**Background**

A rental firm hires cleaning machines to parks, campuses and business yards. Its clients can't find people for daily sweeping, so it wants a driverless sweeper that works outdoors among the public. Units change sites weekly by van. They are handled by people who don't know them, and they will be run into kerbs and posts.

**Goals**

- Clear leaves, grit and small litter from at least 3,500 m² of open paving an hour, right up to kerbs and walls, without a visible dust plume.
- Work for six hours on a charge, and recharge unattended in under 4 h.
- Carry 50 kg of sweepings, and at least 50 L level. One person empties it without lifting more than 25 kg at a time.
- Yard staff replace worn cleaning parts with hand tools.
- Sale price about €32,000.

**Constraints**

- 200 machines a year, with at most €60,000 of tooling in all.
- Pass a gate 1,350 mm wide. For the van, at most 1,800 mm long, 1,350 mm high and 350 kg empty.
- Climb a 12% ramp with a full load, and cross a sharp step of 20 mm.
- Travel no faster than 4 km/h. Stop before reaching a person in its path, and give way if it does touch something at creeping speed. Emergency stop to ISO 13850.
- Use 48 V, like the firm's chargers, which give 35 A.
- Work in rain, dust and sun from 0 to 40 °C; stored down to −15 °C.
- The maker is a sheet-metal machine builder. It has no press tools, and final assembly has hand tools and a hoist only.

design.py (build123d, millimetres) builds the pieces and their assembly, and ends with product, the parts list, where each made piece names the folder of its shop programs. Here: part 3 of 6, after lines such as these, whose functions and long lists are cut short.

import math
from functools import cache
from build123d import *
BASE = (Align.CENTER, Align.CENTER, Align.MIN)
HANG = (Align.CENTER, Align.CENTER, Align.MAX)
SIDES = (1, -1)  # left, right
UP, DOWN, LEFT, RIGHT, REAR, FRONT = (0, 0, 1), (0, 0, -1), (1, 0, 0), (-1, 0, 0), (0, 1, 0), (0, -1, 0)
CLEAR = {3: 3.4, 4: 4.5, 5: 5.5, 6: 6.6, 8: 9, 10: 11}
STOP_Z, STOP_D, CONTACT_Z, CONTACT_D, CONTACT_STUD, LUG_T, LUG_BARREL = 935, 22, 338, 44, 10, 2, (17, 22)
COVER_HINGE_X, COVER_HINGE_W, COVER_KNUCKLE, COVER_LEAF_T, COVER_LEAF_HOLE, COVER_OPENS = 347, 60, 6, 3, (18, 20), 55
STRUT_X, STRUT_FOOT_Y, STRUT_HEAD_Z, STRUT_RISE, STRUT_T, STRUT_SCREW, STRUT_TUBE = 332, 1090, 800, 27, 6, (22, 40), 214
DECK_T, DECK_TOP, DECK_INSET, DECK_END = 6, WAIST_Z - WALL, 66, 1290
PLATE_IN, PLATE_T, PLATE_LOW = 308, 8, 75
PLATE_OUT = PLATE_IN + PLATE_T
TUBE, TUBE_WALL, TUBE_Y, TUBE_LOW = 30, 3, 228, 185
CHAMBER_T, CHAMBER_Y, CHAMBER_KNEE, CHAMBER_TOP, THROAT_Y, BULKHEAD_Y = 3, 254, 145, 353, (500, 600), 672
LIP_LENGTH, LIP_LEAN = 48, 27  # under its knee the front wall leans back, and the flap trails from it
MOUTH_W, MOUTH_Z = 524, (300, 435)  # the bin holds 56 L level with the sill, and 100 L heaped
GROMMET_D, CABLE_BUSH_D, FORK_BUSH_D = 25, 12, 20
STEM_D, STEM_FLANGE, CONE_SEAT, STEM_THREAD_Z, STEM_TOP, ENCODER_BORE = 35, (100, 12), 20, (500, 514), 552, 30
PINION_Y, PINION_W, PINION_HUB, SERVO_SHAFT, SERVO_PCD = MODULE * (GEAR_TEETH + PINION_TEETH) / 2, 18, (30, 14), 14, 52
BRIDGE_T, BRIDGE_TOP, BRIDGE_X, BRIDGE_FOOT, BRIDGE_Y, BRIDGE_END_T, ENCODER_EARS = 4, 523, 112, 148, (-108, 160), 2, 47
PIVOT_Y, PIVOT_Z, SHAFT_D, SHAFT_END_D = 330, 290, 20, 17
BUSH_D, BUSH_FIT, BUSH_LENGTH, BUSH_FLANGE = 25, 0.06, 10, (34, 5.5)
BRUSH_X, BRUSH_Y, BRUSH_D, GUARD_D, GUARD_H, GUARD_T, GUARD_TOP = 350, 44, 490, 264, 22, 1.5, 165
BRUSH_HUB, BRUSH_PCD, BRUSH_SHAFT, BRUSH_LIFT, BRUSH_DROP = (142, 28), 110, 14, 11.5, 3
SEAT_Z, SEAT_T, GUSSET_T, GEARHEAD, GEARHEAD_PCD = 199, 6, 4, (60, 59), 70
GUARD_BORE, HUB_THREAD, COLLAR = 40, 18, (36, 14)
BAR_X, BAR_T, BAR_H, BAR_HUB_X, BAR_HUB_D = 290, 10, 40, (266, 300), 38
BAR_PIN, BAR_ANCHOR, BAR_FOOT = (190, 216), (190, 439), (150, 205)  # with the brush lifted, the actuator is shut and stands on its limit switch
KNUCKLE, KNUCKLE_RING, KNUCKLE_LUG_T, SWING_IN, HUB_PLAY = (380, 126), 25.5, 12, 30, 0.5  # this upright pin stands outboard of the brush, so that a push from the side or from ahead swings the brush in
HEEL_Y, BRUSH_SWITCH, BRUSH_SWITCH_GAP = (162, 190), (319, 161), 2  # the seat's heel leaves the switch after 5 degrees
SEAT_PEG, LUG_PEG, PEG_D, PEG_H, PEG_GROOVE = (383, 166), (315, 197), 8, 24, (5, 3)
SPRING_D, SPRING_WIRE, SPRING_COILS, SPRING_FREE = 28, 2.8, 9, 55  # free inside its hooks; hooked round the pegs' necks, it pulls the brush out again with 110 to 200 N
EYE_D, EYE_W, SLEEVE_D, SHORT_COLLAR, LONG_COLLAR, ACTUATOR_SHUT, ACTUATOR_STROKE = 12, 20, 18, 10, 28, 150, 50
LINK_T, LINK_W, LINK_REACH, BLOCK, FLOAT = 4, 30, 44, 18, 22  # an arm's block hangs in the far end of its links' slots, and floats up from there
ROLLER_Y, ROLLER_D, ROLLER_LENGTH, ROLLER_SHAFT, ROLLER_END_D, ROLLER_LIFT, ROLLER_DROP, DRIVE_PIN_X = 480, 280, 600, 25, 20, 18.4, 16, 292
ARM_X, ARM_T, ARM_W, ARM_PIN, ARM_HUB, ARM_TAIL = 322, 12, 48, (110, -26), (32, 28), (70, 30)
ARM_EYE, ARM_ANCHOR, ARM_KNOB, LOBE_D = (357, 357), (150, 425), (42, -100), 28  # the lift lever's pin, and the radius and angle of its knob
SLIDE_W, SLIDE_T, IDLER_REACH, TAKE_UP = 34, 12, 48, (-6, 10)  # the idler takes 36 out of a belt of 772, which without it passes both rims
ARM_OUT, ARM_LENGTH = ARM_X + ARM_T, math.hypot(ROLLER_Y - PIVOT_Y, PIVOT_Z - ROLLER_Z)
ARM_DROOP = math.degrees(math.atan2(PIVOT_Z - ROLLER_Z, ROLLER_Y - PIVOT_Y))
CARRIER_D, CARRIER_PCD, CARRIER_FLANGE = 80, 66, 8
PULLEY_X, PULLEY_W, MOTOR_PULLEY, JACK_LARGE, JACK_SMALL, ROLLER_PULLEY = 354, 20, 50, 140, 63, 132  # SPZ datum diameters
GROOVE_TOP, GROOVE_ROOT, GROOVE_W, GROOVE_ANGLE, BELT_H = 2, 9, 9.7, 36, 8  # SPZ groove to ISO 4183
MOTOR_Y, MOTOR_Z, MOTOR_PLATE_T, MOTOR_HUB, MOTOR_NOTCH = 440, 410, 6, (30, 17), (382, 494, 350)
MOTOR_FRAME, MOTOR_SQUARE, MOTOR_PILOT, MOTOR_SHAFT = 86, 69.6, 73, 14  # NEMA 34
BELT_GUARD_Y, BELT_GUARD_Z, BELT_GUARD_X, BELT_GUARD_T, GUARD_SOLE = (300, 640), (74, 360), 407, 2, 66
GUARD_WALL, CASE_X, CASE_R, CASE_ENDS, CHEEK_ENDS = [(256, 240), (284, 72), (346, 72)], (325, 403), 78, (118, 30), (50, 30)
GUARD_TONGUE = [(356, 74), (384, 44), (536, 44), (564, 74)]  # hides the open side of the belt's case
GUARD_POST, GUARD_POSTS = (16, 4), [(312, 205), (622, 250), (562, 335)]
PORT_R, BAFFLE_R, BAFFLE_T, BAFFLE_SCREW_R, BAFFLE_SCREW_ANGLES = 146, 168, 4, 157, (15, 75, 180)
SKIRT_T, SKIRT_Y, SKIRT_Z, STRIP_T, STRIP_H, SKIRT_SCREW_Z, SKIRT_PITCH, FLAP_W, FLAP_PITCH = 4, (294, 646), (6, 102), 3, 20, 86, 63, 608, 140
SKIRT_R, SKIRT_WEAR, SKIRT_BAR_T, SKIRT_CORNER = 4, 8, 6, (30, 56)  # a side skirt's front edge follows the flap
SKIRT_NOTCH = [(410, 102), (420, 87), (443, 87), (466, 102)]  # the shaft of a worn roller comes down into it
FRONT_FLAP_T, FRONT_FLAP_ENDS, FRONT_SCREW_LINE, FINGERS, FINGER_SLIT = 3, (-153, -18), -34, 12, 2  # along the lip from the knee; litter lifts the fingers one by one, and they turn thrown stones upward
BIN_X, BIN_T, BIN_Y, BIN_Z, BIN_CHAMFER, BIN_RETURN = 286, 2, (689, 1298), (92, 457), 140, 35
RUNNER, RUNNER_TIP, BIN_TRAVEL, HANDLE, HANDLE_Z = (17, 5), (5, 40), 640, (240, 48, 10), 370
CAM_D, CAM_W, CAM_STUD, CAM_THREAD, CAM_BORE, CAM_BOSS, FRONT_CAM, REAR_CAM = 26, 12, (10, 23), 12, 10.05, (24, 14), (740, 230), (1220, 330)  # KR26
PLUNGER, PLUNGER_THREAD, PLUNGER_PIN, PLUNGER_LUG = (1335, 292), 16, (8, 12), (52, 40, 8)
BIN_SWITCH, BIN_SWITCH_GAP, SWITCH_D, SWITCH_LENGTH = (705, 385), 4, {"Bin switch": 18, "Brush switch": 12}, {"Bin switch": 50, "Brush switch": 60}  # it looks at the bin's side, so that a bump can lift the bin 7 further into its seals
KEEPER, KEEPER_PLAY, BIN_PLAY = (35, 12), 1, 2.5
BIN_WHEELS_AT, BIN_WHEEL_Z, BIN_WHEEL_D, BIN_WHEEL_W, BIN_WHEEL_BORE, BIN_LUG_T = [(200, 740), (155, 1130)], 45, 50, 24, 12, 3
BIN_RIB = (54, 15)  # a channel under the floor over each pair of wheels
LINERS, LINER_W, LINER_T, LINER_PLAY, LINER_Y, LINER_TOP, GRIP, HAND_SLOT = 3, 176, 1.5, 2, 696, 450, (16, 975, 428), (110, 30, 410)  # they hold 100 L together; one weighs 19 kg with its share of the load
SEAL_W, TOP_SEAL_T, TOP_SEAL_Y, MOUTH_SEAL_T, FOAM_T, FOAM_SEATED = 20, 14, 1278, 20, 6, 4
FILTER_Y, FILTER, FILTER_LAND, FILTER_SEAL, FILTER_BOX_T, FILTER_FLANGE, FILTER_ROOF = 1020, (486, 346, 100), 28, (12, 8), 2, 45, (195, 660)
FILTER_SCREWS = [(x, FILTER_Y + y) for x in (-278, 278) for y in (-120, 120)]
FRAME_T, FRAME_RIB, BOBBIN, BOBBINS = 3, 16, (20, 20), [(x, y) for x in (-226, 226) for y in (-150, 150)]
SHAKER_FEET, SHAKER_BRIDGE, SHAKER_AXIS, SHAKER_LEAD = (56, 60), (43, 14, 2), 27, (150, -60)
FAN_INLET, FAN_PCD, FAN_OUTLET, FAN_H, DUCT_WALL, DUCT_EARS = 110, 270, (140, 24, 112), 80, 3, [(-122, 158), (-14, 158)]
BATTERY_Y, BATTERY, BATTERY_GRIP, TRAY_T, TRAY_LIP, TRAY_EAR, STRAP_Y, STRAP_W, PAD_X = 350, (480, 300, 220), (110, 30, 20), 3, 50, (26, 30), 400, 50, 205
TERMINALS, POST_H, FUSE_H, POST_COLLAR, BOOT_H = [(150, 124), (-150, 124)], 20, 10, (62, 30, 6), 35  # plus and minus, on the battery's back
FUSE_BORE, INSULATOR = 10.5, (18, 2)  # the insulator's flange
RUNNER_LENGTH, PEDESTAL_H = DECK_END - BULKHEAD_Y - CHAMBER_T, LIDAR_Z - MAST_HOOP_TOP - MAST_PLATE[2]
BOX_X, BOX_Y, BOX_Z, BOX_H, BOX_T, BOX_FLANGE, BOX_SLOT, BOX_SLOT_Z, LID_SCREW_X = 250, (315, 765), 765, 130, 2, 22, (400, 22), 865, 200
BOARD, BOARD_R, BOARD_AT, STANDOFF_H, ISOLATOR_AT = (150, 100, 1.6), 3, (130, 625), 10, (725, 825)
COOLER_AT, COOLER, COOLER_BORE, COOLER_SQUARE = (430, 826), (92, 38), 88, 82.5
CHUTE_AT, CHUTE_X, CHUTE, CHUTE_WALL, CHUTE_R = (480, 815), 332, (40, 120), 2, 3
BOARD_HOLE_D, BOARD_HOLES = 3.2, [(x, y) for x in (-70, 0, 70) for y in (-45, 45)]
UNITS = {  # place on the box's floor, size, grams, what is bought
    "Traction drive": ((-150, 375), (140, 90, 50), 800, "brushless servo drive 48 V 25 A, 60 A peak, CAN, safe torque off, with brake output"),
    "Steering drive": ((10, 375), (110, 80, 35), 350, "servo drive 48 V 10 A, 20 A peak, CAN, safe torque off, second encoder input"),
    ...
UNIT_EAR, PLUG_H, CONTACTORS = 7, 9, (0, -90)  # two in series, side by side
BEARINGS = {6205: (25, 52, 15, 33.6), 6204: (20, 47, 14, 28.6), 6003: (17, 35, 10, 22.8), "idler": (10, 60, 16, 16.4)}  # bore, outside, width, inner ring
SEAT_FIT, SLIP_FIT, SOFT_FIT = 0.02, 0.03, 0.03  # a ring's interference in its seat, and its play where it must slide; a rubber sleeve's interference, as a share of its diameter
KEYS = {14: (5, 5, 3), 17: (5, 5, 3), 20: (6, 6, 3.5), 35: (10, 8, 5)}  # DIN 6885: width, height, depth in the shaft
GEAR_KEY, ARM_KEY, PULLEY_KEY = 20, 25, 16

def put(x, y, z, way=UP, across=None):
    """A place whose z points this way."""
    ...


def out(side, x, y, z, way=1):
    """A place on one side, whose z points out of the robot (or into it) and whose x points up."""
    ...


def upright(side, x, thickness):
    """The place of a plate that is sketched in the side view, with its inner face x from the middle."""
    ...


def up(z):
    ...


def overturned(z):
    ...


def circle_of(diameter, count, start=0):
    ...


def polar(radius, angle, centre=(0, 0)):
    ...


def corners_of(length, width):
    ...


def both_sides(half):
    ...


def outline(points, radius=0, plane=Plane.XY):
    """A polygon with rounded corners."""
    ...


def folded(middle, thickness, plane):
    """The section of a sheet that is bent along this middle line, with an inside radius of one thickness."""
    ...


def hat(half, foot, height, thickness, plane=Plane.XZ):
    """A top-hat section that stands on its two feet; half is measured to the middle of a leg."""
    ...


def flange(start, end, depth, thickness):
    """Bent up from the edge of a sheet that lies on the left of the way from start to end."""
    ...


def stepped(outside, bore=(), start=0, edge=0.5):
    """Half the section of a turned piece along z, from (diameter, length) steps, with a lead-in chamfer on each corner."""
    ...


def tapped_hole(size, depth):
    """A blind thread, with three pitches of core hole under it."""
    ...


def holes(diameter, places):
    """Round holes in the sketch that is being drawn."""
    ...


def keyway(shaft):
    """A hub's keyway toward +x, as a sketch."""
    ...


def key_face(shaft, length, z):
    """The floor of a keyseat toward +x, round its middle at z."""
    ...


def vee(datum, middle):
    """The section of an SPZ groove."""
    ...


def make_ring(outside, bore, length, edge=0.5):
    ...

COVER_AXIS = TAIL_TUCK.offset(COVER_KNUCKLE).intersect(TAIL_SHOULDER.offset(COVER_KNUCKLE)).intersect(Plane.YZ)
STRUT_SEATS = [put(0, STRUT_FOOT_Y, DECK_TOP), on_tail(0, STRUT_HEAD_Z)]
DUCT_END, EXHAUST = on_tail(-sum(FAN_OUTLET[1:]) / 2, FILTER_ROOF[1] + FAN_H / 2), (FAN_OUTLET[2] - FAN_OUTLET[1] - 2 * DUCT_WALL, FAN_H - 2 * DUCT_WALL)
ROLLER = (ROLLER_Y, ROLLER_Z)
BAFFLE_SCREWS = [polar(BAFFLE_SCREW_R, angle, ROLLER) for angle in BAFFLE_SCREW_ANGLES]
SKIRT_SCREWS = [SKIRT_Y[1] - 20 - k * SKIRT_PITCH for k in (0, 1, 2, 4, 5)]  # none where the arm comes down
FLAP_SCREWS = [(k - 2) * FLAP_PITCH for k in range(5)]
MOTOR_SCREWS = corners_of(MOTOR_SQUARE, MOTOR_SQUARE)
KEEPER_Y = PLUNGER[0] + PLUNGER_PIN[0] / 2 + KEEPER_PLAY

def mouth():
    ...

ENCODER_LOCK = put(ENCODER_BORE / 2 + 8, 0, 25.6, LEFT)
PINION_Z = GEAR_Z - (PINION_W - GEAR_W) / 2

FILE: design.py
def output_shaft(diameter, length, inner, key_length):
    """A motor's keyed shaft, which stands out of the face z = 0 toward -z."""
    with BuildPart() as shaft:
        revolve(stepped([(diameter, length), (diameter + 6, inner)], start=-length), Axis.Z)
        extrude(key_face(diameter, key_length, key_length / 2 + 2 - length), KEYS[diameter][1])
    return shaft.part


def make_servo_case():
    with BuildPart() as case:
        revolve(stepped([(40, 3), (60, 62)], start=-3), Axis.Z)
        with BuildSketch(Plane.XY.offset(62)):
            RectangleRounded(60, 60, 8)
        extrude(amount=95)
        with Locations(overturned(-3)):
            Hole(SERVO_SHAFT / 2 + 3.05, 43)
        with Locations(*[Pos(x, y) * overturned(0) for x, y in circle_of(SERVO_PCD, 4, 45)]):
            Hole(2.5, 10)
    return case.part


def make_servo_shaft():
    return output_shaft(SERVO_SHAFT, PINION_W + PINION_HUB[1], BRIDGE_TOP - PINION_Z - PINION_W - PINION_HUB[1] + 39.9, 20)


def make_encoder_case():
    with BuildPart() as case:
        Cylinder(38, 24, align=BASE)
        with BuildSketch():
            SlotCenterToCenter(2 * ENCODER_EARS, 14)
            holes(CLEAR[4], [(-ENCODER_EARS, 0), (ENCODER_EARS, 0)])
        extrude(amount=2)
        Hole(20.05)
    return case.part


def make_encoder_rotor():
    with BuildPart() as rotor:
        revolve(stepped([(40, 23.1), (46, 5)], [(ENCODER_BORE, 28.1)]), Axis.Z)
        with Locations(ENCODER_LOCK):
            Hole(1.5, 10)
    return rotor.part


# ================================================================ side brushes and actuators

SEAT_TOP = SEAT_Z + SEAT_T
BRUSH_BLOCK_Z = GUARD_TOP - GUARD_H
HUB_TOP = SEAT_Z + BAR_HUB_X[1] - BAR_HUB_X[0]
KNUCKLE_Z, KNUCKLE_END = HUB_TOP + BUSH_FLANGE[1] + HUB_PLAY, SEAT_Z - BUSH_FLANGE[1]
SPRING_Z, SPRING_FITTED = (SEAT_TOP + KNUCKLE_Z) / 2, round(math.dist(SEAT_PEG, LUG_PEG) - PEG_D, 2)


@cache
def make_bush():
    with BuildPart() as bush:
        revolve(stepped([(BUSH_D + BUSH_FIT, BUSH_LENGTH), BUSH_FLANGE], [(SHAFT_D + 0.1, BUSH_LENGTH + BUSH_FLANGE[1])], start=-BUSH_LENGTH, edge=0.3), Axis.Z)
    return bush.part


def make_brush_bar():
    """Its foot stops the motor's seat at both ends of its swing."""
    front, rear = BAR_FOOT
    with BuildPart() as bar:
        with BuildSketch():
            Polygon((front, SEAT_Z), (rear, SEAT_Z), (TUBE_Y - 10, HUB_TOP), (PIVOT_Y + 6, PIVOT_Z - BAR_H / 2), (PIVOT_Y - 6, PIVOT_Z + BAR_H / 2), (front, KNUCKLE_Z + KNUCKLE_LUG_T + 6), align=None)
            with Locations((PIVOT_Y, PIVOT_Z)):
                Circle(BAR_HUB_D / 2 + 9)
            holes(BAR_HUB_D + 0.3, [(PIVOT_Y, PIVOT_Z)])
            holes(8, [BAR_PIN])
        extrude(amount=BAR_T)
    return bar.part


def make_knuckle_lug():
    (x, y), bar, reach, ear = KNUCKLE, BAR_X + BAR_T, KNUCKLE_RING - 1.5, PEG_D / 2 + 8
    with BuildPart() as lug:
        with BuildSketch():
            Polygon((bar, BAR_FOOT[0]), (x - reach / 2, y - reach), (x + reach, y - reach), (x + reach, y + reach / 2), (LUG_PEG[0] + ear, LUG_PEG[1] + ear), (bar, LUG_PEG[1] + ear), align=None)
            fillet(vertices().filter_by(lambda corner: corner.X > bar + 1), 20)
            holes(SHAFT_D + 0.1, [KNUCKLE])
            holes(PEG_D + 0.2, [LUG_PEG])
            holes(SWITCH_D["Brush switch"] + 0.3, [BRUSH_SWITCH])
        extrude(amount=KNUCKLE_LUG_T)
    return lug.part


def make_knuckle_pin():
    with BuildPart() as pin:
        revolve(stepped([(SHAFT_D, KNUCKLE_Z + KNUCKLE_LUG_T - KNUCKLE_END)]), Axis.Z)
        with Locations(overturned(0)):
            tapped_hole(8, 16)
    return pin.part


def make_spring_peg():
    """Welded into its plate, whose face is z = 0; the spring's hook lies in its groove."""
    (neck, width), middle = PEG_GROOVE, SPRING_Z - SEAT_TOP
    with BuildPart() as peg:
        revolve(stepped([(PEG_D, SEAT_T + middle - width / 2), (neck, width), (PEG_D, PEG_H - middle - width / 2)], start=-SEAT_T, edge=0.3), Axis.Z)
    return peg.part


def make_arm_spring():
    return make_ring(SPRING_D, SPRING_D - 2 * SPRING_WIRE, SPRING_FITTED, 0)


def make_bar_hub(bore=BUSH_D):
    return make_ring(BAR_HUB_D, bore, BAR_HUB_X[1] - BAR_HUB_X[0])


def make_motor_seat():
    """At work its heel lies against the side of the bar's foot. Swung in, the front edge of its notch meets the foot's front."""
    half, bar, ear = GEARHEAD[0] / 2, BAR_X + BAR_T, PEG_D / 2 + 6
    front, rear, outer, ring = BRUSH_Y - half - 8, BRUSH_Y + half + 8, BRUSH_X + half + 2, KNUCKLE[0] + KNUCKLE_RING
    corner = Vector(KNUCKLE) + (Vector(bar, BAR_FOOT[0]) - Vector(KNUCKLE)).rotate(Axis.Z, SWING_IN)
    stop = [polar(run, SWING_IN, (corner.X, corner.Y)) for run in (26, -15)]
    with BuildPart() as seat:
        with BuildSketch():
            Polygon((BAR_X - 4, front), (outer - 8, front), (outer, front + 8), (outer, rear), (ring, KNUCKLE[1] - 10), (ring, KNUCKLE[1] + 10), (SEAT_PEG[0] + ear, SEAT_PEG[1] + ear),
                    (bar + 20, HEEL_Y[1]), (bar, HEEL_Y[1]), (bar, HEEL_Y[0]), (BRUSH_SWITCH[0] + 8, BRUSH_SWITCH[1] - 11), *stop, align=None)
            fillet(vertices(), 4)
            holes(36.2, [(BRUSH_X, BRUSH_Y)])
            holes(5, [(BRUSH_X + x, BRUSH_Y + y) for x, y in circle_of(GEARHEAD_PCD, 4, 45)])
            holes(BAR_HUB_D + 0.3, [KNUCKLE])
            holes(PEG_D + 0.2, [SEAT_PEG])
        extrude(amount=SEAT_T)
    return seat.part


def make_seat_web():
    with BuildPart() as web:
        extrude(outline([(BRUSH_Y + y * (GEARHEAD[0] / 2 + 7), z) for y, z in ((-1, SEAT_TOP), (1, SEAT_TOP), (1, SEAT_TOP + BAR_H), (-1, SEAT_TOP + BAR_H))]), BAR_T)
    return web.part


def make_seat_gusset():
    with BuildPart() as gusset:
        extrude(outline([(0, 0), (BRUSH_X - BAR_X - BAR_T, 0), (8, BAR_H), (0, BAR_H)]), GUSSET_T / 2, both=True)
    return gusset.part


def make_set_collar():
    with BuildPart() as collar:
        revolve(stepped([COLLAR], [(SHAFT_D + 0.1, COLLAR[1])]), Axis.Z)
        with Locations(put(COLLAR[0] / 2, 0, COLLAR[1] / 2, LEFT)):
            Hole(3, COLLAR[0] / 2)
    return collar.part


def make_brush_motor():
    side, height = GEARHEAD
    with BuildPart() as motor:
        with BuildSketch():
            RectangleRounded(side, side, 6)
            holes(CLEAR[5], circle_of(GEARHEAD_PCD, 4, 45))
        extrude(amount=height)
        revolve(stepped([(36, 4), (side - 2, height + 80)], start=-4, edge=1), Axis.Z)
        with Locations(overturned(-4)):
            Hole(BRUSH_SHAFT / 2 + 3.05, 44)
    return motor.part


def make_brush_shaft():
    return output_shaft(BRUSH_SHAFT, BRUSH_HUB[1] - 3, SEAT_TOP - GUARD_TOP - BRUSH_HUB[1] + 39.9, 22)


def make_brush_hub():
    diameter, height = BRUSH_HUB
    with BuildPart() as hub:
        revolve(stepped([BRUSH_HUB], [(BRUSH_SHAFT + 0.02, height)], edge=0.8), Axis.Z)
        extrude(keyway(BRUSH_SHAFT), height, mode=Mode.SUBTRACT)
        with Locations(*circle_of(BRUSH_PCD, 3)):
            Hole(4)
        with Locations(put(-diameter / 2, 0, height / 2, RIGHT)):
            Hole(8, depth := diameter / 2 - BRUSH_SHAFT / 2 - HUB_THREAD)
            with Locations(overturned(-depth)):
                Cone(8, 0, 4.8, align=BASE, mode=Mode.SUBTRACT)  # the drill's point
            Hole(4, diameter / 2)
    return hub.part


def make_brush_guard():
    """A spun dish over the bristles' block; its top face is z = 0."""
    with BuildPart() as guard:
        revolve(folded([(GUARD_BORE / 2, -GUARD_T / 2), (rim := (GUARD_D - GUARD_T) / 2, -GUARD_T / 2), (rim, -GUARD_H)], GUARD_T, Plane.XZ), Axis.Z)
        with Locations(*circle_of(BRUSH_PCD, 3)):
            Hole(CLEAR[8] / 2)
    return guard.part


def tuft(root, tip, width):
    return Solid.make_box(width, width, (Vector(tip) - Vector(root)).length, Plane(root, x_dir=REAR, z_dir=Vector(tip) - Vector(root))).translate((0, -width / 2, 0))


def make_side_brush():
    block = GUARD_D / 2 - 4
    with BuildPart() as brush:
        with BuildSketch(Plane.XY.offset(BRUSH_BLOCK_Z)):
            Circle(block)
            holes(GUARD_BORE, [(0, 0)])
            holes(CLEAR[8], circle_of(BRUSH_PCD, 3))
        extrude(amount=GUARD_H - GUARD_T)
        for count, turn, root, tip, lift in ((30, 0, block - 2, BRUSH_D / 2 + 2, 4), (30, 3, block - 2, BRUSH_D / 2 - 14, 20), (30, 6, block - 2, BRUSH_D / 2 - 12, 18), (30, 9, block - 2, BRUSH_D / 2 - 15, 21), (72, 1.5, block - 16, BRUSH_D / 2 - 44, 12)):
            with PolarLocations(0, count, turn):
                add(tuft((root - 9, 0, BRUSH_BLOCK_Z + 6), (tip, 0, lift), 4.5))
    return brush.part


def eye(bore=EYE_D):
    """An actuator's or strut's eye; its pin runs along x."""
    with BuildSketch(Plane.YZ) as section:
        Circle(EYE_D / 2 + 5)
        holes(bore, [(0, 0)])
    return section.sketch


def make_actuator_case():
    """Hangs from its eye along -z, with its motor toward +y."""
    end = 28 - ACTUATOR_SHUT
    with BuildPart() as case:
        extrude(eye(), EYE_W / 2, both=True)
        with Locations((0, 0, -8)):
            Box(EYE_W, 16, 8, align=HANG)
        with BuildSketch(Plane.XY.offset(-14)):
            SlotCenterPoint((0, 19), (0, 0), 36)
        extrude(amount=-30)
        with Locations((0, 0, -44)):
            Cylinder(15, -44 - end, align=HANG)
        with Locations((0, 38, -44)):
            Cylinder(17, 62, align=HANG)
        revolve(stepped([(20.1, 8), (24.1, ACTUATOR_STROKE + 8)], start=end, edge=0), Axis.Z, mode=Mode.SUBTRACT)
    return case.part


def make_actuator_rod():
    with BuildPart() as rod:
        extrude(eye(8.2), EYE_W / 2 - LINK_T, both=True)
        revolve(stepped([(EYE_W - 2 * LINK_T - 1, 7), (20, 21 + ACTUATOR_STROKE), (24, 8)], start=8, edge=0), Axis.Z)
    return rod.part


def make_lift_link():
    """Two are clamped to an actuator's eye, in line with its rod; +x points to the arm's pin."""
    with BuildPart() as link:
        with BuildSketch():
            add(outline([(-13, -LINK_W / 2), (end := LINK_REACH + BLOCK / 2 + 8, -LINK_W / 2), (end, LINK_W / 2), (-13, LINK_W / 2)], 8))
            holes(8.2, [(0, 0)])
            with Locations((LINK_REACH - FLOAT / 2, 0)):
                RectangleRounded(BLOCK + FLOAT + 0.2, BLOCK + 0.4, 1.5, mode=Mode.SUBTRACT)
        extrude(amount=LINK_T)
    return link.part


@cache
def make_slide_block():
    """Turns on an arm's sleeve and slides in the links; its wider middle keeps it between them."""
    with BuildPart() as block:
        for width, height in ((BLOCK, EYE_W), (LINK_W - 4, EYE_W - 2 * LINK_T - 0.4)):
            with BuildSketch():
                RectangleRounded(BLOCK, width, 2)
                holes(EYE_D + 0.2, [(0, 0)])
            extrude(amount=height / 2, both=True)
    return block.part


@cache
def make_pin_sleeve(collar):
    """An eye turns on it; a screw clamps it to its plate."""
    with BuildPart() as sleeve:
        revolve(stepped([(SLEEVE_D, collar), (EYE_D - 0.08, EYE_W + 0.4)], [(8.2, collar + EYE_W + 0.4)], edge=0.3), Axis.Z)
    return sleeve.part


def strut_ends():
    return [tuple((seat * up(STRUT_RISE)).position)[1:] for seat in STRUT_SEATS]


def strut_travel():
    """How far the gas strut runs out as the cover opens."""
    foot, head = (Vector(0, *end) for end in strut_ends())
    return ((head - COVER_AXIS).rotate(Axis.X, -COVER_OPENS) + COVER_AXIS - foot).length - (head - foot).length


def make_strut_tube():
    with BuildPart() as tube:
        extrude(eye(), EYE_W / 2, both=True)
        revolve(stepped([(22, STRUT_TUBE - 14), (14, 6)], start=-STRUT_TUBE), Axis.Z)
        revolve(stepped([(10.1, 20), (18.1, strut_travel() + 12)], start=-STRUT_TUBE, edge=0), Axis.Z, mode=Mode.SUBTRACT)
    return tube.part


def make_strut_rod():
    with BuildPart() as rod:
        extrude(eye(), EYE_W / 2, both=True)
        revolve(stepped([(10, math.dist(*strut_ends()) + 12 - STRUT_TUBE + strut_travel()), (18, 11.9)], start=8, edge=0), Axis.Z)
    return rod.part


# ================================================================ roller and its drive

JACK_END, ROLLER_END = PULLEY_X + 2 * PULLEY_W, PULLEY_X + PULLEY_W

BEARING_END, ARM_KEY_X, HUB_END, IDLER_ARM_OUT = ARM_OUT + BEARINGS[6204][2], ARM_X + ARM_HUB[1] / 2, ARM_X + ARM_HUB[1], ARM_OUT + ARM_T
LEFT_END = HUB_END + PULLEY_W
BELT_SPLAY = math.asin((ROLLER_PULLEY - JACK_SMALL) / 2 / ARM_LENGTH)
_, IDLER_D, IDLER_W, _ = BEARINGS["idler"]
IDLER_X = PULLEY_X + (PULLEY_W - IDLER_W) / 2


def on_arm(x, along=0, off=0):
    """A place on the roller's arms: x runs along them from the pivot, and z to the left."""
    return upright(1, x, 0) * Location((PIVOT_Y, PIVOT_Z, 0), (0, 0, -ARM_DROOP)) * Pos(along, off)


def off_arm(side, x, along=0, off=0):
    """The same, with z pointing out of the robot."""
    return on_arm(side * x, along, off) * Rot(0 if side > 0 else 180, 0, 0)


def on_slide(x, along=0):
    """A place on the idler's slide, which stands square to the belt; z points out of the robot."""
    return off_arm(-1, x, *ARM_PIN) * Rot(0, 0, -90 - math.degrees(BELT_SPLAY)) * Pos(along, 0)


def make_cross_shaft():
    with BuildPart() as shaft:
        revolve(stepped([(SHAFT_END_D, JACK_END - 0.5 - ARM_X), (SHAFT_D, 2 * ARM_X), (SHAFT_END_D, LEFT_END - 0.5 - ARM_X)], start=0.5 - JACK_END), Axis.Z)
        for side in SIDES:
            extrude(key_face(SHAFT_END_D, ARM_KEY, side * ARM_KEY_X), 6, mode=Mode.SUBTRACT)
        with Locations(up(LEFT_END - 0.5), overturned(0.5 - JACK_END)):
            tapped_hole(8, 16)
    return shaft.part


def make_arm_hub():
    with BuildPart() as hub:
        revolve(stepped([(ARM_HUB[0] - 0.05, ARM_HUB[1])], [(SHAFT_END_D + 0.02, ARM_HUB[1])]), Axis.Z)
        extrude(keyway(SHAFT_END_D), ARM_HUB[1], mode=Mode.SUBTRACT)
    return hub.part


def arm_face():
    """What the roller's two arms share: an eye for the hub and a boss for the bearing."""
    with BuildSketch() as arm:
        SlotCenterPoint((ARM_LENGTH / 2, 0), (0, 0), ARM_W)
        with Locations((ARM_LENGTH, 0)):
            Circle(CARRIER_D / 2 + 2)
        holes(40, [(ARM_LENGTH, 0)])
        holes(6, [(ARM_LENGTH + x, y) for x, y in circle_of(CARRIER_PCD, 4, 45)])
    return arm.sketch


def tail():
    """It meets the stop screw."""
    with BuildSketch() as bar:
        with Locations(Rot(0, 0, 180 + ARM_DROOP)):
            RectangleRounded(*ARM_TAIL, 4, align=(Align.MIN, Align.CENTER))
    return bar.sketch


def lobe(end, width=LOBE_D):
    with BuildSketch() as bar:
        SlotCenterPoint(Vector(end) / 2, (0, 0), width)
    return bar.sketch


KNOB_AT = polar(ARM_KNOB[0], ARM_KNOB[1] + ARM_DROOP)


def make_roller_arm():
    with BuildPart() as arm:
        with BuildSketch():
            add([arm_face(), tail()])
            with Locations(ARM_PIN):  # the idler's slide
                Circle(SLIDE_W / 2)
            holes(ARM_HUB[0] + 0.2, [(0, 0)])
            holes(8, [ARM_PIN])
        extrude(amount=ARM_T)
    return arm.part


def make_lift_lever():
    """Stays on the cross shaft, with the actuator, when the roller is changed."""
    pin = Vector(ARM_EYE[0] - PIVOT_Y, ARM_EYE[1] - PIVOT_Z).rotate(Axis.Z, ARM_DROOP)
    with BuildPart() as lever:
        with BuildSketch():
            Circle(ARM_W / 2 + 2)
            add([tail(), lobe(pin), lobe(KNOB_AT)])
            holes(ARM_HUB[0] + 0.2, [(0, 0)])
            holes(8, [pin, KNOB_AT])
        extrude(amount=ARM_T)
    return lever.part


def make_idler_arm():
    """One knob frees it; it then slides off the hub and the roller's shaft, with its bearing."""
    with BuildPart() as arm:
        with BuildSketch():
            add([arm_face(), lobe(KNOB_AT)])
            holes(ARM_HUB[0], [(0, 0)])
            holes(8.2, [KNOB_AT])
        extrude(amount=ARM_T)
    return arm.part


def make_bearing_carrier():
    _, seat, width, _ = BEARINGS[6204]
    with BuildPart() as carrier:
        revolve(stepped([(CARRIER_D, CARRIER_FLANGE), (55, width + 4 - CARRIER_FLANGE)], [(seat, width), (40, 4)]), Axis.Z)
        with Locations(*circle_of(CARRIER_PCD, 4, 45)):
            Hole(CLEAR[6] / 2)
    return carrier.part


def make_roller_shaft():
    """Clamped in the right bearing; the left one slides on."""
    shoulder = ROLLER_LENGTH / 2 + 0.5
    with BuildPart() as shaft:
        revolve(stepped([(ROLLER_END_D, ROLLER_END - 0.5 - ARM_OUT), (ROLLER_SHAFT, ARM_OUT + shoulder), (ROLLER_END_D - SLIP_FIT, BEARING_END + ARM_T + 2 - shoulder)], start=0.5 - ROLLER_END), Axis.Z)
        extrude(key_face(ROLLER_END_D, PULLEY_KEY, -PULLEY_X - PULLEY_W / 2), 6, mode=Mode.SUBTRACT)
        with Locations(overturned(0.5 - ROLLER_END)):
            tapped_hole(8, 16)
        with Locations(put(0, 0, -DRIVE_PIN_X, LEFT)):
            Hole(4)
    return shaft.part


def make_roller_sleeve():
    return make_ring(28, ROLLER_END_D + 0.1, IDLER_ARM_OUT - ROLLER_LENGTH / 2 - 0.5, 0.3)


def make_pulley_spacer():
    return make_ring(28, ROLLER_END_D + 0.1, PULLEY_X - BEARING_END, 0.3)


def make_jack_spacer():
    return make_ring(22, SHAFT_END_D + 0.1, PULLEY_W, 0.3)


def make_hub_spacer():
    return make_ring(22, SHAFT_END_D + 0.1, PULLEY_X - HUB_END, 0.3)


def make_idler_slide():
    """Drawn in along its slot and clamped, it tightens the second belt. It comes off with its idler for a change of belt."""
    with BuildPart() as bar:
        with BuildSketch():
            SlotCenterPoint(((IDLER_REACH + TAKE_UP[0]) / 2, 0), (IDLER_REACH, 0), SLIDE_W)
            SlotCenterPoint((sum(TAKE_UP) / 2, 0), (TAKE_UP[1], 0), CLEAR[8], mode=Mode.SUBTRACT)
            holes(10, [(IDLER_REACH, 0)])
        extrude(amount=SLIDE_T)
    return bar.part


def make_idler_spacer():
    return make_ring(16, 10.2, IDLER_X - ARM_OUT - SLIDE_T, 0.3)


def make_belt_guard():
    """Comes out through the right hatch. Its flanges shut the rear, and the floor behind the belt's case."""
    (front, rear), (low, high), depth = BELT_GUARD_Y, BELT_GUARD_Z, BELT_GUARD_X + BELT_GUARD_T - CASE_X[0]
    with BuildPart() as guard:
        with BuildSketch():
            add(outline([(front, low), *GUARD_TONGUE, (rear, low), (rear, high), (front, high)], 4))
            holes(CLEAR[6], GUARD_POSTS)
        extrude(amount=BELT_GUARD_T)
        add([flange((rear, low + 4), (rear, high - 4), depth, BELT_GUARD_T), flange((rear - GUARD_SOLE, low), (rear - 4, low), depth, BELT_GUARD_T)])
    return guard.part


def make_guard_wall():
    """Shuts the belts in from the front."""
    with BuildPart() as wall:
        extrude(folded(GUARD_WALL, BELT_GUARD_T, Plane.XY), BELT_GUARD_X - PLATE_OUT - 2)
    return wall.part


def case_line(radius, runs):
    """Round the roller's pulley in three straight sides, and on along both runs of its belt."""
    splay = math.degrees(BELT_SPLAY)
    step = (90 + splay) / 2
    ends = [polar(run, 180 + way * splay, polar(radius, way * 2 * step)) for way, run in zip((1, -1), runs)]
    return [ends[0], *[polar(radius / math.cos(math.radians(step / 2)), k * step) for k in (1.5, 0.5, -0.5, -1.5)], ends[1]]


def make_belt_case():
    """Goes up and down with the arm, and keeps hands, grit and stones from the pulley."""
    with BuildPart() as case:
        extrude(folded(case_line(CASE_R + BELT_GUARD_T / 2, CASE_ENDS), BELT_GUARD_T, Plane.XY), CASE_X[1] - CASE_X[0])
    return case.part


def make_case_cheek():
    """The carrier's screws hold the case by it."""
    with BuildPart() as cheek:
        with BuildSketch():
            add(outline([*case_line(CASE_R, CHEEK_ENDS), (-CARRIER_D / 2 - 6, 0)], 2 * BELT_GUARD_T))
            holes(55.5, [(0, 0)])
            holes(CLEAR[6], circle_of(CARRIER_PCD, 4, 45))
        extrude(amount=BELT_GUARD_T)
    return cheek.part


def make_guard_post():
    return make_ring(GUARD_POST[0], GUARD_POST[0] - 2 * GUARD_POST[1], BELT_GUARD_X - PLATE_OUT, 0)


def make_roller_brush():
    """A plastic tube with a ribbed insert in each end, and rows of tufts in a herringbone."""
    half = ROLLER_LENGTH / 2
    with BuildPart() as roller:
        revolve(stepped([(100, ROLLER_LENGTH)], [(ROLLER_SHAFT + 0.2, 30), (88, ROLLER_LENGTH - 60), (ROLLER_SHAFT + 0.2, 30)], start=-half), Axis.Z)
        with Locations((0, 0, -half)):
            Box(54, 8.2, half - DRIVE_PIN_X + 4.1, align=BASE, mode=Mode.SUBTRACT)
        extrude(outline(both_sides([(10, -half), (4, 6 - half)]), plane=Plane.YZ), 27, both=True, mode=Mode.SUBTRACT)  # leads the drive pin in
        for z in range(20 - int(half), int(half), 40):
            with Locations((0, 0, z)), PolarLocations(48, 8, abs(z) / 8):
                Box(ROLLER_D / 2 - 48.6, 10, 34, align=(Align.MIN, Align.CENTER, Align.CENTER))
    return roller.part


@cache
def make_pulley(datum, shaft, *hub):
    steps = [(datum + 2 * GROOVE_TOP, PULLEY_W), *hub]
    with BuildPart() as pulley:
        revolve(stepped(steps, [(shaft + 0.02, length := sum(length for _, length in steps))]), Axis.Z)
        revolve(vee(datum, PULLEY_W / 2), Axis.Z, mode=Mode.SUBTRACT)
        extrude(keyway(shaft), length, mode=Mode.SUBTRACT)
    return pulley.part


def make_jack_pulley():
    _, seat, width, _ = BEARINGS[6003]
    with BuildPart() as pulley:
        revolve(stepped([(JACK_SMALL + 2 * GROOVE_TOP, PULLEY_W), (JACK_LARGE + 2 * GROOVE_TOP, PULLEY_W)], [(seat - SEAT_FIT, width), (31, 2 * PULLEY_W - 2 * width), (seat - SEAT_FIT, width)]), Axis.Z)
        for datum, middle in ((JACK_SMALL, PULLEY_W / 2), (JACK_LARGE, 1.5 * PULLEY_W)):
            revolve(vee(datum, middle), Axis.Z, mode=Mode.SUBTRACT)
    return pulley.part


def belt_loop(wheels, depth, z):
    """A line so far under a belt's back. The wheels go anticlockwise, each with the radius of the belt's back on it; an idler that lies on the back has a negative one."""
    circles = [(Vector(x, y, z), radius - depth) for (x, y), radius in wheels]
    spokes = [(b - a).normalized().rotate(Axis.Z, -90 - math.degrees(math.asin((s - r) / (b - a).length))) for (a, r), (b, s) in zip(circles, circles[1:] + circles[:1])]
    edges = []
    for k, ((centre, radius), (onward, next_radius)) in enumerate(zip(circles, circles[1:] + circles[:1])):
        edges += [Edge.make_tangent_arc(centre + spokes[k - 1] * radius, spokes[k - 1].rotate(Axis.Z, 90), centre + spokes[k] * radius),
                  Edge.make_line(centre + spokes[k] * radius, onward + spokes[k] * next_radius)]
    return Wire(edges)


def make_belt(first, second, span, *idlers):
    wheels = [((0, 0), first / 2 + GROOVE_TOP), ((span, 0), second / 2 + GROOVE_TOP), *[(centre, -IDLER_D / 2) for centre in idlers]]
    top, foot = GROOVE_W / 2, GROOVE_W / 2 - BELT_H * math.tan(math.radians(GROOVE_ANGLE / 2))
    with BuildPart() as belt:
        extrude(Face(belt_loop(wheels, 0, -top)), 2 * top, UP)
        add(Solid.make_loft([belt_loop(wheels, depth, z) for depth, z in ((0, -top), (BELT_H, -foot), (BELT_H, foot), (0, top))], ruled=True), mode=Mode.SUBTRACT)
    return belt.part


def make_roller_motor():
    with BuildPart() as motor:
        with BuildSketch():
            RectangleRounded(MOTOR_FRAME, MOTOR_FRAME, 7)
        extrude(amount=165)
        Cylinder(MOTOR_PILOT / 2, 2, align=HANG)
        with Locations(overturned(-2)):
            Hole(MOTOR_SHAFT / 2 + 3.05, 122)
        with Locations(*[Pos(x, y) * overturned(0) for x, y in MOTOR_SCREWS]):
            Hole(3, 13)
    return motor.part


MOTOR_STUB = PULLEY_W + MOTOR_HUB[1] - 0.5


def make_roller_motor_shaft():
    with BuildPart() as shaft:
        add(output_shaft(MOTOR_SHAFT, MOTOR_STUB, PULLEY_W - MOTOR_HUB[1] + 119.9, 25))
        with Locations(overturned(-MOTOR_STUB)):
            Hole(2.5, 13)
    return shaft.part


def make_baffle():
    """Shuts the port that the roller leaves by; its slot follows the shaft."""
    with BuildPart() as baffle:
        with BuildSketch():
            with Locations(ROLLER):
                Circle(BAFFLE_R)
                Rectangle(2 * BAFFLE_R, BAFFLE_R, align=(Align.CENTER, Align.MAX))
            with Locations((SKIRT_Y[0], SKIRT_Z[1] + 4)):
                Rectangle(BAFFLE_R, BAFFLE_R, align=(Align.MIN, Align.MAX))
            split(bisect_by=Plane.XZ.offset(-PLATE_LOW), keep=Keep.BOTTOM)
            SlotArc(Edge.make_circle(ARM_LENGTH, Plane((PIVOT_Y, PIVOT_Z)), -ROLLER_DROP - ARM_DROOP - 1, ROLLER_LIFT - ARM_DROOP + 1), 32, mode=Mode.SUBTRACT)
            holes(CLEAR[6], BAFFLE_SCREWS)
            holes(CLEAR[5], [(y, SKIRT_SCREW_Z) for y in SKIRT_SCREWS])
        extrude(amount=BAFFLE_T)
    return baffle.part


def skirt_notch():
    with BuildSketch() as dip:
        Polygon(*SKIRT_NOTCH, align=None)
        fillet(vertices().group_by(Axis.Y)[0], SKIRT_R)
    return dip.sketch


def skirt_corners(ends, cut):
    (front, rear), (low, high), (run, rise) = ends, SKIRT_Z, SKIRT_CORNER
    return [*([(front, low + rise), (front + run, low)] if cut else [(front, low)]), (rear, low), (rear, high), (front, high)]


def make_skirt(ends, places, notched=False):
    """Its slots let it down as it wears."""
    with BuildPart() as skirt:
        with BuildSketch():
            add(outline(skirt_corners(ends, notched), SKIRT_R))
            with Locations(*[(x, SKIRT_SCREW_Z + SKIRT_WEAR / 2) for x in places]):
                SlotCenterToCenter(SKIRT_WEAR, CLEAR[5], rotation=90, mode=Mode.SUBTRACT)
            if notched:
                add(skirt_notch(), mode=Mode.SUBTRACT)
        extrude(amount=SKIRT_T)
    return skirt.part


def make_side_skirt():
    return make_skirt(SKIRT_Y, SKIRT_SCREWS, notched=True)


def make_skirt_strip():
    """Tapped: it clamps the skirt to the baffle's inner face."""
    with BuildPart() as strip:
        with BuildSketch():
            with Locations((sum(SKIRT_Y) / 2, SKIRT_SCREW_Z)):
                RectangleRounded(SKIRT_Y[1] - SKIRT_Y[0], STRIP_H, 3)
            holes(5, [(y, SKIRT_SCREW_Z) for y in SKIRT_SCREWS])
            add(skirt_notch(), mode=Mode.SUBTRACT)
        extrude(amount=SKIRT_BAR_T)
    return strip.part


def make_flap():
    return make_skirt((-FLAP_W / 2, FLAP_W / 2), FLAP_SCREWS)


def make_front_flap():
    """Its slots let it down as it wears."""
    low, high = FRONT_FLAP_ENDS
    with BuildPart() as flap:
        with BuildSketch():
            add(outline(both_sides([(FLAP_W / 2, low), (FLAP_W / 2, high)]), SKIRT_R))
            with Locations((0, low)), GridLocations(FLAP_W / FINGERS, 0, FINGERS - 1, 1):
                SlotOverall(2 * (-low - LIP_LENGTH - SKIRT_WEAR), FINGER_SLIT, rotation=90, mode=Mode.SUBTRACT)
            with Locations(*[(x, FRONT_SCREW_LINE + SKIRT_WEAR / 2) for x in FLAP_SCREWS]):
                SlotCenterToCenter(SKIRT_WEAR, CLEAR[5], rotation=90, mode=Mode.SUBTRACT)
        extrude(amount=FRONT_FLAP_T)
    return flap.part


def make_flap_strip():
    with BuildPart() as strip:
        with BuildSketch():
            RectangleRounded(FLAP_W, STRIP_H, 3)
            holes(CLEAR[5], [(x, 0) for x in FLAP_SCREWS])
        extrude(amount=STRIP_T)
    return strip.part


# ================================================================ bin and filter

BIN_BACK = BIN_Y[1] + BIN_T
RUNNER_Z = BIN_Z[1] - RUNNER[1]
FILTER_Z, FILTER_TOP = DECK_TOP + FILTER_SEAL[1], FILTER_ROOF[1]
FRAME_Z = FILTER_Z + FILTER[2]
SHOULDER, SHAKER_Z = FRAME_Z + FRAME_T + BOBBIN[1], FRAME_Z + FRAME_T + SHAKER_BRIDGE[1]
FAN_SCREWS = [*circle_of(FAN_PCD, 4), *DUCT_EARS]  # the fan's, then the duct's


def bin_section(inset):
    """The bin's floor, rear slope, back and return, so far inside its outer face."""
    low, back, step = BIN_Z[0] + inset, BIN_BACK - inset, inset * math.tan(math.radians(22.5))
    return [(BIN_Y[0], low), (BIN_BACK - BIN_CHAMFER - step, low), (back, BIN_Z[0] + BIN_CHAMFER + step), (back, BIN_Z[1] - inset), (BIN_BACK - BIN_RETURN, BIN_Z[1] - inset)]


def make_bin_tub():
    with BuildPart() as tub:
        extrude(folded(bin_section(BIN_T / 2), BIN_T, Plane.YZ), BIN_X, both=True)
    return tub.part


def make_bin_side():
    with BuildPart() as side:
        with BuildSketch():
            add(outline([*bin_section(0)[:-1], (BIN_Y[0], BIN_Z[1])], 2 * BIN_T))
            holes(CAM_BOSS[0] + 0.3, [FRONT_CAM])
        extrude(amount=BIN_T)
    return side.part


def make_bin_front():
    with BuildPart() as front:
        with BuildSketch():
            Polygon(*both_sides([(BIN_X, BIN_Z[0] + BIN_T), (BIN_X, BIN_Z[1])]), align=None)
            add(mouth(), mode=Mode.SUBTRACT)
        extrude(amount=BIN_T)
    return front.part


def make_bin_runner():
    """The bin's rim, which rises into the side seal. Its tip leads the bin in, and stops on the bulkhead."""
    (width, thickness), (tip, taper) = RUNNER, RUNNER_TIP
    with BuildPart() as runner:
        extrude(outline([(0, 0), (tip, 0), (width, taper), (width, RUNNER_LENGTH), (0, RUNNER_LENGTH)]), thickness)
    return runner.part


def make_cam_boss():
    return make_ring(CAM_BOSS[0], CAM_BORE, CAM_BOSS[1])


def make_cam_spacer():
    """With the side plate it is as thick as a boss, so that the nut stays on the stud's thread."""
    return make_ring(CAM_BOSS[0], CAM_STUD[0] + 0.2, CAM_BOSS[1] - PLATE_T)


@cache
def make_cam_stud():
    """It bears on z = 0."""
    with BuildPart() as stud:
        revolve(stepped([CAM_STUD, (21, 0.6), (16, CAM_W + 0.2), (21, 0.6)], start=-CAM_STUD[1], edge=0), Axis.Z)
    return stud.part


def make_cam_roller():
    return make_ring(CAM_D, 16.1, CAM_W)


def make_keeper():
    """The two are a funnel for the bin. Each ramp also pushes a plunger back, which then drops in ahead of it."""
    (length, thickness), inner = KEEPER, BIN_X + BIN_T + BIN_PLAY
    with BuildPart() as keeper:
        extrude(outline([(x, KEEPER_Y + y) for x, y in ((inner, 0), (PLATE_IN, 0), (PLATE_IN, length), (PLATE_IN - 2, length), (inner, 5))]), thickness)
    return keeper.part


def make_plunger_lug():
    length, height, thickness = PLUNGER_LUG
    with BuildPart() as lug:
        with BuildSketch():
            with Locations((BIN_BACK, PLUNGER[1])):
                Rectangle(length, height, align=(Align.MIN, Align.CENTER))
            fillet(vertices().group_by(Axis.X)[-1], 14)
            holes(PLUNGER_THREAD, [PLUNGER])
        extrude(amount=thickness)
    return lug.part


def make_plunger_body():
    """Its nose lies at z = 0."""
    bore, stroke = PLUNGER_PIN[0] + 0.1, PLUNGER_PIN[1]
    with BuildPart() as body:
        revolve(stepped([(PLUNGER_THREAD, 26), (14, 14)], [(bore, 4), (12.1, stroke + 3), (bore, 33 - stroke)], edge=0.3), Axis.Z)
        with BuildSketch(Plane.XY.offset(26)):
            RegularPolygon(9.5, 6, major_radius=False)
            holes(bore, [(0, 0)])
        extrude(amount=8)
    return body.part


def make_plunger_pin():
    diameter, stroke = PLUNGER_PIN
    with BuildPart() as pin:
        revolve(stepped([(diameter, stroke + 4), (12, 3), (diameter, 33), (16, 10), (31, 12)], start=-stroke, edge=1), Axis.Z)
    return pin.part


@cache
def make_round_switch(name):
    """Its face lies at z = 0."""
    with BuildPart() as switch:
        revolve(stepped([(SWITCH_D[name] - 1.5, 10), (SWITCH_D[name], SWITCH_LENGTH[name] - 10)], start=-SWITCH_LENGTH[name]), Axis.Z)
    return switch.part


def make_bin_handle():
    width, reach, diameter = HANDLE
    with BuildPart() as handle:
        with BuildLine() as path:
            FilletPolyline(*both_sides([(width / 2, 0), (width / 2, reach)]), radius=2 * diameter)
        with BuildSketch(Plane((width / 2, 0, 0), z_dir=REAR)):
            Circle(diameter / 2)
        sweep(path=path.line)
    return handle.part


def make_bin_rib():
    width, height = BIN_RIB
    with BuildPart() as rib:
        extrude(folded(both_sides([((width - BIN_T) / 2, height), ((width - BIN_T) / 2, BIN_T / 2)]), BIN_T, Plane.YZ), BIN_X, both=True)
    return rib.part


def liner_section(inset):
    """A liner's front, which ends under the sill, its floor, slope and back, so far inside its outer face. It lifts straight out past the bin's return."""
    (_, low), (knee, _), *_ = bin_section(BIN_T + inset)
    front, back, knee = LINER_Y + inset, BIN_BACK - BIN_RETURN - LINER_PLAY - inset, knee - LINER_PLAY
    return [(front, MOUTH_Z[0] - LINER_PLAY), (front, low), (knee, low), (back, low + back - knee), (back, LINER_TOP)]


def make_liner():
    """One hand lifts it by its grip, and the other tips it by the slot in its back."""
    width, height, z = HAND_SLOT
    with BuildPart() as liner:
        extrude(folded(liner_section(LINER_T / 2), LINER_T, Plane.YZ), LINER_W / 2 - LINER_T, both=True)
        with BuildSketch(Plane(put(0, BIN_BACK, z, FRONT))):
            SlotOverall(width, height)
        extrude(amount=2 * BIN_RETURN, mode=Mode.SUBTRACT)
    return liner.part


def make_liner_side():
    (front, _), *corners = liner_section(0)
    with BuildPart() as side:
        with BuildSketch():
            add(outline([(front, LINER_TOP), *corners], 2 * LINER_T))
            holes(GRIP[0] + 0.3, [GRIP[1:]])
        extrude(amount=LINER_T)
    return side.part


def make_liner_grip():
    with BuildPart() as grip:
        Cylinder(GRIP[0] / 2, LINER_W)
    return grip.part


def make_bin_lug():
    """Two carry each of the bin's wheels, and reach across its rib; +x points up."""
    with BuildPart() as lug:
        with BuildSketch():
            Polygon((-12, -11), (rise := BIN_Z[0] - BIN_RIB[1] - BIN_WHEEL_Z, -(half := BIN_RIB[0] / 2 - 2 * BIN_T)), (rise, half), (-12, 11), align=None)
            fillet(vertices().group_by(Axis.X)[0], 8)
            holes(8.4, [(0, 0)])
        extrude(amount=BIN_LUG_T)
    return lug.part


def make_bin_wheel():
    with BuildPart() as wheel:
        revolve(stepped([(BIN_WHEEL_D, BIN_WHEEL_W)], [(BIN_WHEEL_BORE, BIN_WHEEL_W)], start=-BIN_WHEEL_W / 2, edge=0), Axis.Z)
        fillet(wheel.edges().filter_by(GeomType.CIRCLE).group_by(SortBy.RADIUS)[-1], 7)
    return wheel.part


def make_bin_sleeve():
    return make_ring(BIN_WHEEL_BORE - 0.2, 8.2, BIN_WHEEL_W + 2, 0.3)


def make_frame_seal(width, length, thickness):
    with BuildPart() as seal:
        with BuildSketch():
            RectangleRounded(width, length, 5)
            RectangleRounded(width - 2 * SEAL_W, length - 2 * SEAL_W, 5, mode=Mode.SUBTRACT)
        extrude(amount=thickness)
    return seal.part


MOUTH_SEAL_Z = (MOUTH_Z[0] - SEAL_W - 2, BIN_Z[1])


def make_mouth_seal():
    """The bin's front presses it. With the top and side seals it shuts the way from the roller to the filter."""
    return make_frame_seal(2 * (BIN_X + BIN_T) - 1, MOUTH_SEAL_Z[1] - MOUTH_SEAL_Z[0], MOUTH_SEAL_T)


def make_top_seal(length=2 * PLATE_IN):
    """Hangs from the deck; the bin's rim rises into its round side."""
    with BuildPart() as seal:
        with BuildSketch(Plane.YZ):
            with Locations((0, SEAL_W / 2 - TOP_SEAL_T)):
                Circle(SEAL_W / 2)
                Rectangle(SEAL_W, SEAL_W / 2, align=(Align.CENTER, Align.MIN))
            split(bisect_by=Plane.XZ, keep=Keep.TOP)
        extrude(amount=length / 2, both=True)
    return seal.part


def make_side_seal():
    return make_top_seal(TOP_SEAL_Y - SEAL_W / 2 - BULKHEAD_Y - CHAMBER_T - MOUTH_SEAL_T)


def make_filter_seal():
    return make_frame_seal(FILTER[0] - 4, FILTER[1] - 4, FILTER_SEAL[0])


def make_filter():
    length, width, height = FILTER
    with BuildPart() as element:
        with BuildSketch():
            Rectangle(length - 1, width - 1)
            Rectangle(length - 2 * FILTER_LAND, width - 2 * FILTER_LAND, mode=Mode.SUBTRACT)
        extrude(amount=height)
        zigzag = [(k * 14 - length / 2 + FILTER_LAND - 2, 4 + (height - 9) * (k % 2)) for k in range(32)]
        extrude(outline([*zigzag, *[(x, z + 5) for x, z in reversed(zigzag)]], plane=Plane.XZ), width / 2 - FILTER_LAND + 2, both=True)
    return element.part


def make_shaker_frame():
    """Hangs on rubber bobbins and presses the filter into its soft seal; its two ribs lie on the pleats."""
    (length, width, _), rib = FILTER, SHAKER_BRIDGE[0] + FRAME_RIB / 2
    with BuildPart() as frame:
        with BuildSketch():
            RectangleRounded(length, width, 6)
            for near, far in ((FRAME_RIB / 2 - rib, rib - FRAME_RIB / 2), *[(way * (rib + FRAME_RIB / 2), way * (width / 2 - FILTER_LAND - 8)) for way in SIDES]):
                with Locations((0, (near + far) / 2)):
                    RectangleRounded(length - 2 * FILTER_LAND, abs(far - near), 10, mode=Mode.SUBTRACT)
            holes(6, BOBBINS)
        extrude(amount=FRAME_T)
    return frame.part


def make_shaker_bridge():
    half, height, thickness = SHAKER_BRIDGE
    with BuildPart() as bridge:
        extrude(hat(half, half + FRAME_RIB, height, thickness, Plane.YZ), FILTER[0] / 2 - 4, both=True)
        with Locations(*corners_of(*SHAKER_FEET)):
            Hole(CLEAR[5] / 2)
    return bridge.part


def make_bobbin():
    diameter, height = BOBBIN
    with BuildPart() as bobbin:
        Cylinder(diameter / 2, height, align=BASE)
        with Locations(up(height), overturned(0)):
            Hole(3, 8)
    return bobbin.part


def filter_section(out=0):
    """Half the box's middle line, from its foot up, or what lies so far outside it."""
    wall, shoulder = (FILTER[0] + FILTER_BOX_T) / 2 + 2 + out, SHOULDER - DECK_TOP + FILTER_BOX_T / 2 + out
    return [(wall, FILTER_BOX_T / 2 - out), (wall, shoulder), (FILTER_ROOF[0] + out, shoulder), (FILTER_ROOF[0] + out, FILTER_TOP - DECK_TOP - FILTER_BOX_T / 2 + out)]


def make_filter_box():
    """Its shoulders carry the bobbins, and its roof the fan. It lifts off with them for a change of filter."""
    section = filter_section()
    with BuildPart() as box:
        extrude(folded(both_sides([(section[0][0] + FILTER_FLANGE, section[0][1]), *section]), FILTER_BOX_T, Plane.XZ), FILTER[1] / 2 + 2, both=True)
        with BuildSketch():
            Circle(FAN_INLET / 2)
            for diameter, places in ((CLEAR[5], FAN_SCREWS), (CLEAR[6], BOBBINS + [(x, y - FILTER_Y) for x, y in FILTER_SCREWS]), (CABLE_BUSH_D, [SHAKER_LEAD])):
                with Locations(*places):
                    Circle(diameter / 2)
        extrude(amount=FILTER_TOP - DECK_TOP, mode=Mode.SUBTRACT)
    return box.part


def make_filter_end():
    with BuildPart() as end:
        extrude(outline(both_sides(filter_section(FILTER_BOX_T / 2)), 2), FILTER_BOX_T)
    return end.part


def make_fan_case():
    """Blows toward the rear."""
    reach, near, far = FAN_OUTLET
    with BuildPart() as case:
        with BuildSketch():
            Circle(far)
            with Locations((-near, 0)):
                Rectangle(far - near, reach, align=(Align.MAX, Align.MIN))
        extrude(amount=FAN_H)
        with BuildSketch():
            with PolarLocations(FAN_PCD / 2 - 14, 4):
                SlotOverall(48, 20)
            holes(CLEAR[5], circle_of(FAN_PCD, 4))
        extrude(amount=DUCT_WALL)
        with Locations((0, 0, FAN_H)):
            Cylinder(46, 62, align=BASE)
        with BuildSketch(Plane.XY.offset(DUCT_WALL)):
            Circle(far - DUCT_WALL)
            with Locations((-near - DUCT_WALL, 0)):
                Rectangle(EXHAUST[0], reach, align=(Align.MAX, Align.MIN))
        extrude(amount=EXHAUST[1], mode=Mode.SUBTRACT)
        with Locations(overturned(0)):
            Hole(FAN_INLET / 2, 4)
            Hole(7.05, 120)
    return case.part


def make_duct():
    """Leads the fan's air out through the cover's tail, past slats that shed rain."""
    (width, height), face = EXHAUST, Plane(DUCT_END * up(FOAM_SEATED))
    inlet = Plane(put(DUCT_END.position.X, FILTER_Y + FAN_OUTLET[0], FILTER_TOP + FAN_H / 2, REAR))
    with BuildPart() as duct:
        with BuildSketch(inlet):
            Rectangle(width + 2 * DUCT_WALL, FAN_H)
        extrude(amount=200)
        split(bisect_by=face, keep=Keep.TOP)
        with BuildSketch(face):
            RectangleRounded(width + 2 * SEAL_W + 4, height + 2 * SEAL_W + 4, 5)
        extrude(amount=DUCT_WALL)
        with BuildSketch(Plane.XY.offset(FILTER_TOP)):
            ears = [(x, FILTER_Y + y) for x, y in DUCT_EARS]
            SlotArc(Edge.make_line(*ears), 20)
            holes(CLEAR[5], ears)
        extrude(amount=DUCT_WALL)
        with BuildSketch(inlet):
            Rectangle(width, height)
        extrude(amount=200, mode=Mode.SUBTRACT)
        with Locations(*[Location(face.origin + Vector(0, -16 - z / 4, z), (-35, 0, 0)) for z in (-22, 0, 22)]):
            Box(width + DUCT_WALL, 26, 2)
    return duct.part


def make_duct_seal():
    return make_frame_seal(EXHAUST[0] + 2 * SEAL_W + 2, EXHAUST[1] + 2 * SEAL_W + 4, FOAM_T)


def make_fan_wheel():
    with BuildPart() as wheel:
        revolve(stepped([(180, 3), (14, 46.9)], start=70, edge=0), Axis.Z)
        with Locations((0, 0, 8)), PolarLocations(70, 9):
            Box(42, 2, 63, rotation=(0, 0, 40), align=BASE)
    return wheel.part


def make_shaker_case():
    with BuildPart() as case:
        with BuildSketch():
            RectangleRounded(SHAKER_FEET[0] + 14, SHAKER_FEET[1] + 14, 5)
            holes(CLEAR[5], corners_of(*SHAKER_FEET))
        extrude(amount=6)
        with Locations(put(0, 0, SHAKER_AXIS, REAR)):
            Cylinder(22, 130)
            Cylinder(4.05, 120, mode=Mode.SUBTRACT)
            with Locations((0, 0, -48), (0, 0, 48)):
                Cylinder(20, 23, mode=Mode.SUBTRACT)
    return case.part


def make_shaker_rotor():
    """Its two weights give 140 N at 3000 rpm, which is 2.5 g on the filter and its frame."""
    with BuildPart() as rotor:
        Cylinder(4, 119.8)
        with Locations((0, 0, -48), (0, 0, 48)):
            Cylinder(19, 20, arc_size=180, align=(Align.CENTER, Align.MIN, Align.CENTER))
    return rotor.part


# ================================================================ battery, upper frame and electrical box

BOX_FLOOR, BOX_MIDDLE = BOX_Z + BOX_T, sum(BOX_Y) / 2
BATTERY_TOP = DECK_TOP + TRAY_T + BATTERY[2]
LID_SCREWS = [(x, y) for y in (BOX_Y[0] - BOX_FLANGE + 8, BOX_Y[1] + BOX_FLANGE - 8) for x in (-LID_SCREW_X, LID_SCREW_X)]
BOARD_SCREWS = [(BOARD_AT[0] + x, BOARD_AT[1] + y) for x, y in BOARD_HOLES]
UNIT_SCREWS = [(x + step + way * (size[0] / 2 + UNIT_EAR), y) for name, ((x, y), size, _, _) in UNITS.items() for step in (CONTACTORS if name == "Contactor" else [0]) for way in SIDES]
COOLER_SEAT, CHUTE_SEAT = out(-1, BOX_X, *COOLER_AT), out(1, BOX_X, *CHUTE_AT)
COOLER_SCREWS = [COOLER_SEAT * Pos(x, y) for x, y in corners_of(COOLER_SQUARE, COOLER_SQUARE)]
POST_SEATS = [put(x, BATTERY[1] / 2, z, REAR, RIGHT) for x, z in TERMINALS]  # on the battery, with y up
POST_HEIGHTS = (POST_H - FUSE_H, POST_H)


def collar(wider=0):
    """Round a battery's post, and above it."""
    length, width, _ = POST_COLLAR
    with BuildSketch() as face:
        SlotCenterPoint((0, (length - width) / 2), (0, 0), width + wider)
    return face.sketch


def make_battery():
    """With a grip in each end and one in its back."""
    length, width, height = BATTERY
    with BuildPart() as battery:
        Box(*BATTERY, align=BASE)
        fillet(battery.edges(), 4)
        with BuildSketch(*[Plane(put(side * length / 2, -30, height - 45, (side, 0, 0), REAR)) for side in SIDES], Plane(put(0, width / 2, height / 2, REAR))):
            SlotOverall(*BATTERY_GRIP[:2])
        extrude(amount=-BATTERY_GRIP[2], mode=Mode.SUBTRACT)
        for seat, post in zip(POST_SEATS, POST_HEIGHTS):
            extrude(seat * collar(), POST_COLLAR[2], REAR)
            with Locations(seat):
                Cylinder(12, post, align=BASE)
            with Locations(seat * up(post)):
                Hole(4, 16)
    return battery.part


def make_terminal_fuse():
    with BuildPart() as fuse:
        with BuildSketch():
            RectangleRounded(21, 21, 4)
            holes(FUSE_BORE, [(0, 0)])
        extrude(amount=FUSE_H)
    return fuse.part


def make_fuse_insulator():
    """Keeps the screw and its washer off the lug and the fuse, so that the only way from the post to the lug is through the fuse. Its flange stands on z = 0."""
    sleeve = LUG_T + FUSE_H - 1
    with BuildPart() as insulator:
        revolve(stepped([(FUSE_BORE - 0.2, sleeve), INSULATOR], [(8.2, sleeve + INSULATOR[1])], start=-sleeve, edge=0), Axis.Z)
    return insulator.part


def make_battery_lug(bore):
    """Its barrel lies toward +y."""
    with BuildPart() as lug:
        with BuildSketch():
            SlotCenterPoint((0, 7), (0, 0), math.ceil(bore) + 7)
            holes(bore, [(0, 0)])
        extrude(amount=LUG_T)
        with Locations(put(0, 14, 5, REAR)):
            Cylinder(5, 24, align=BASE)
    return lug.part
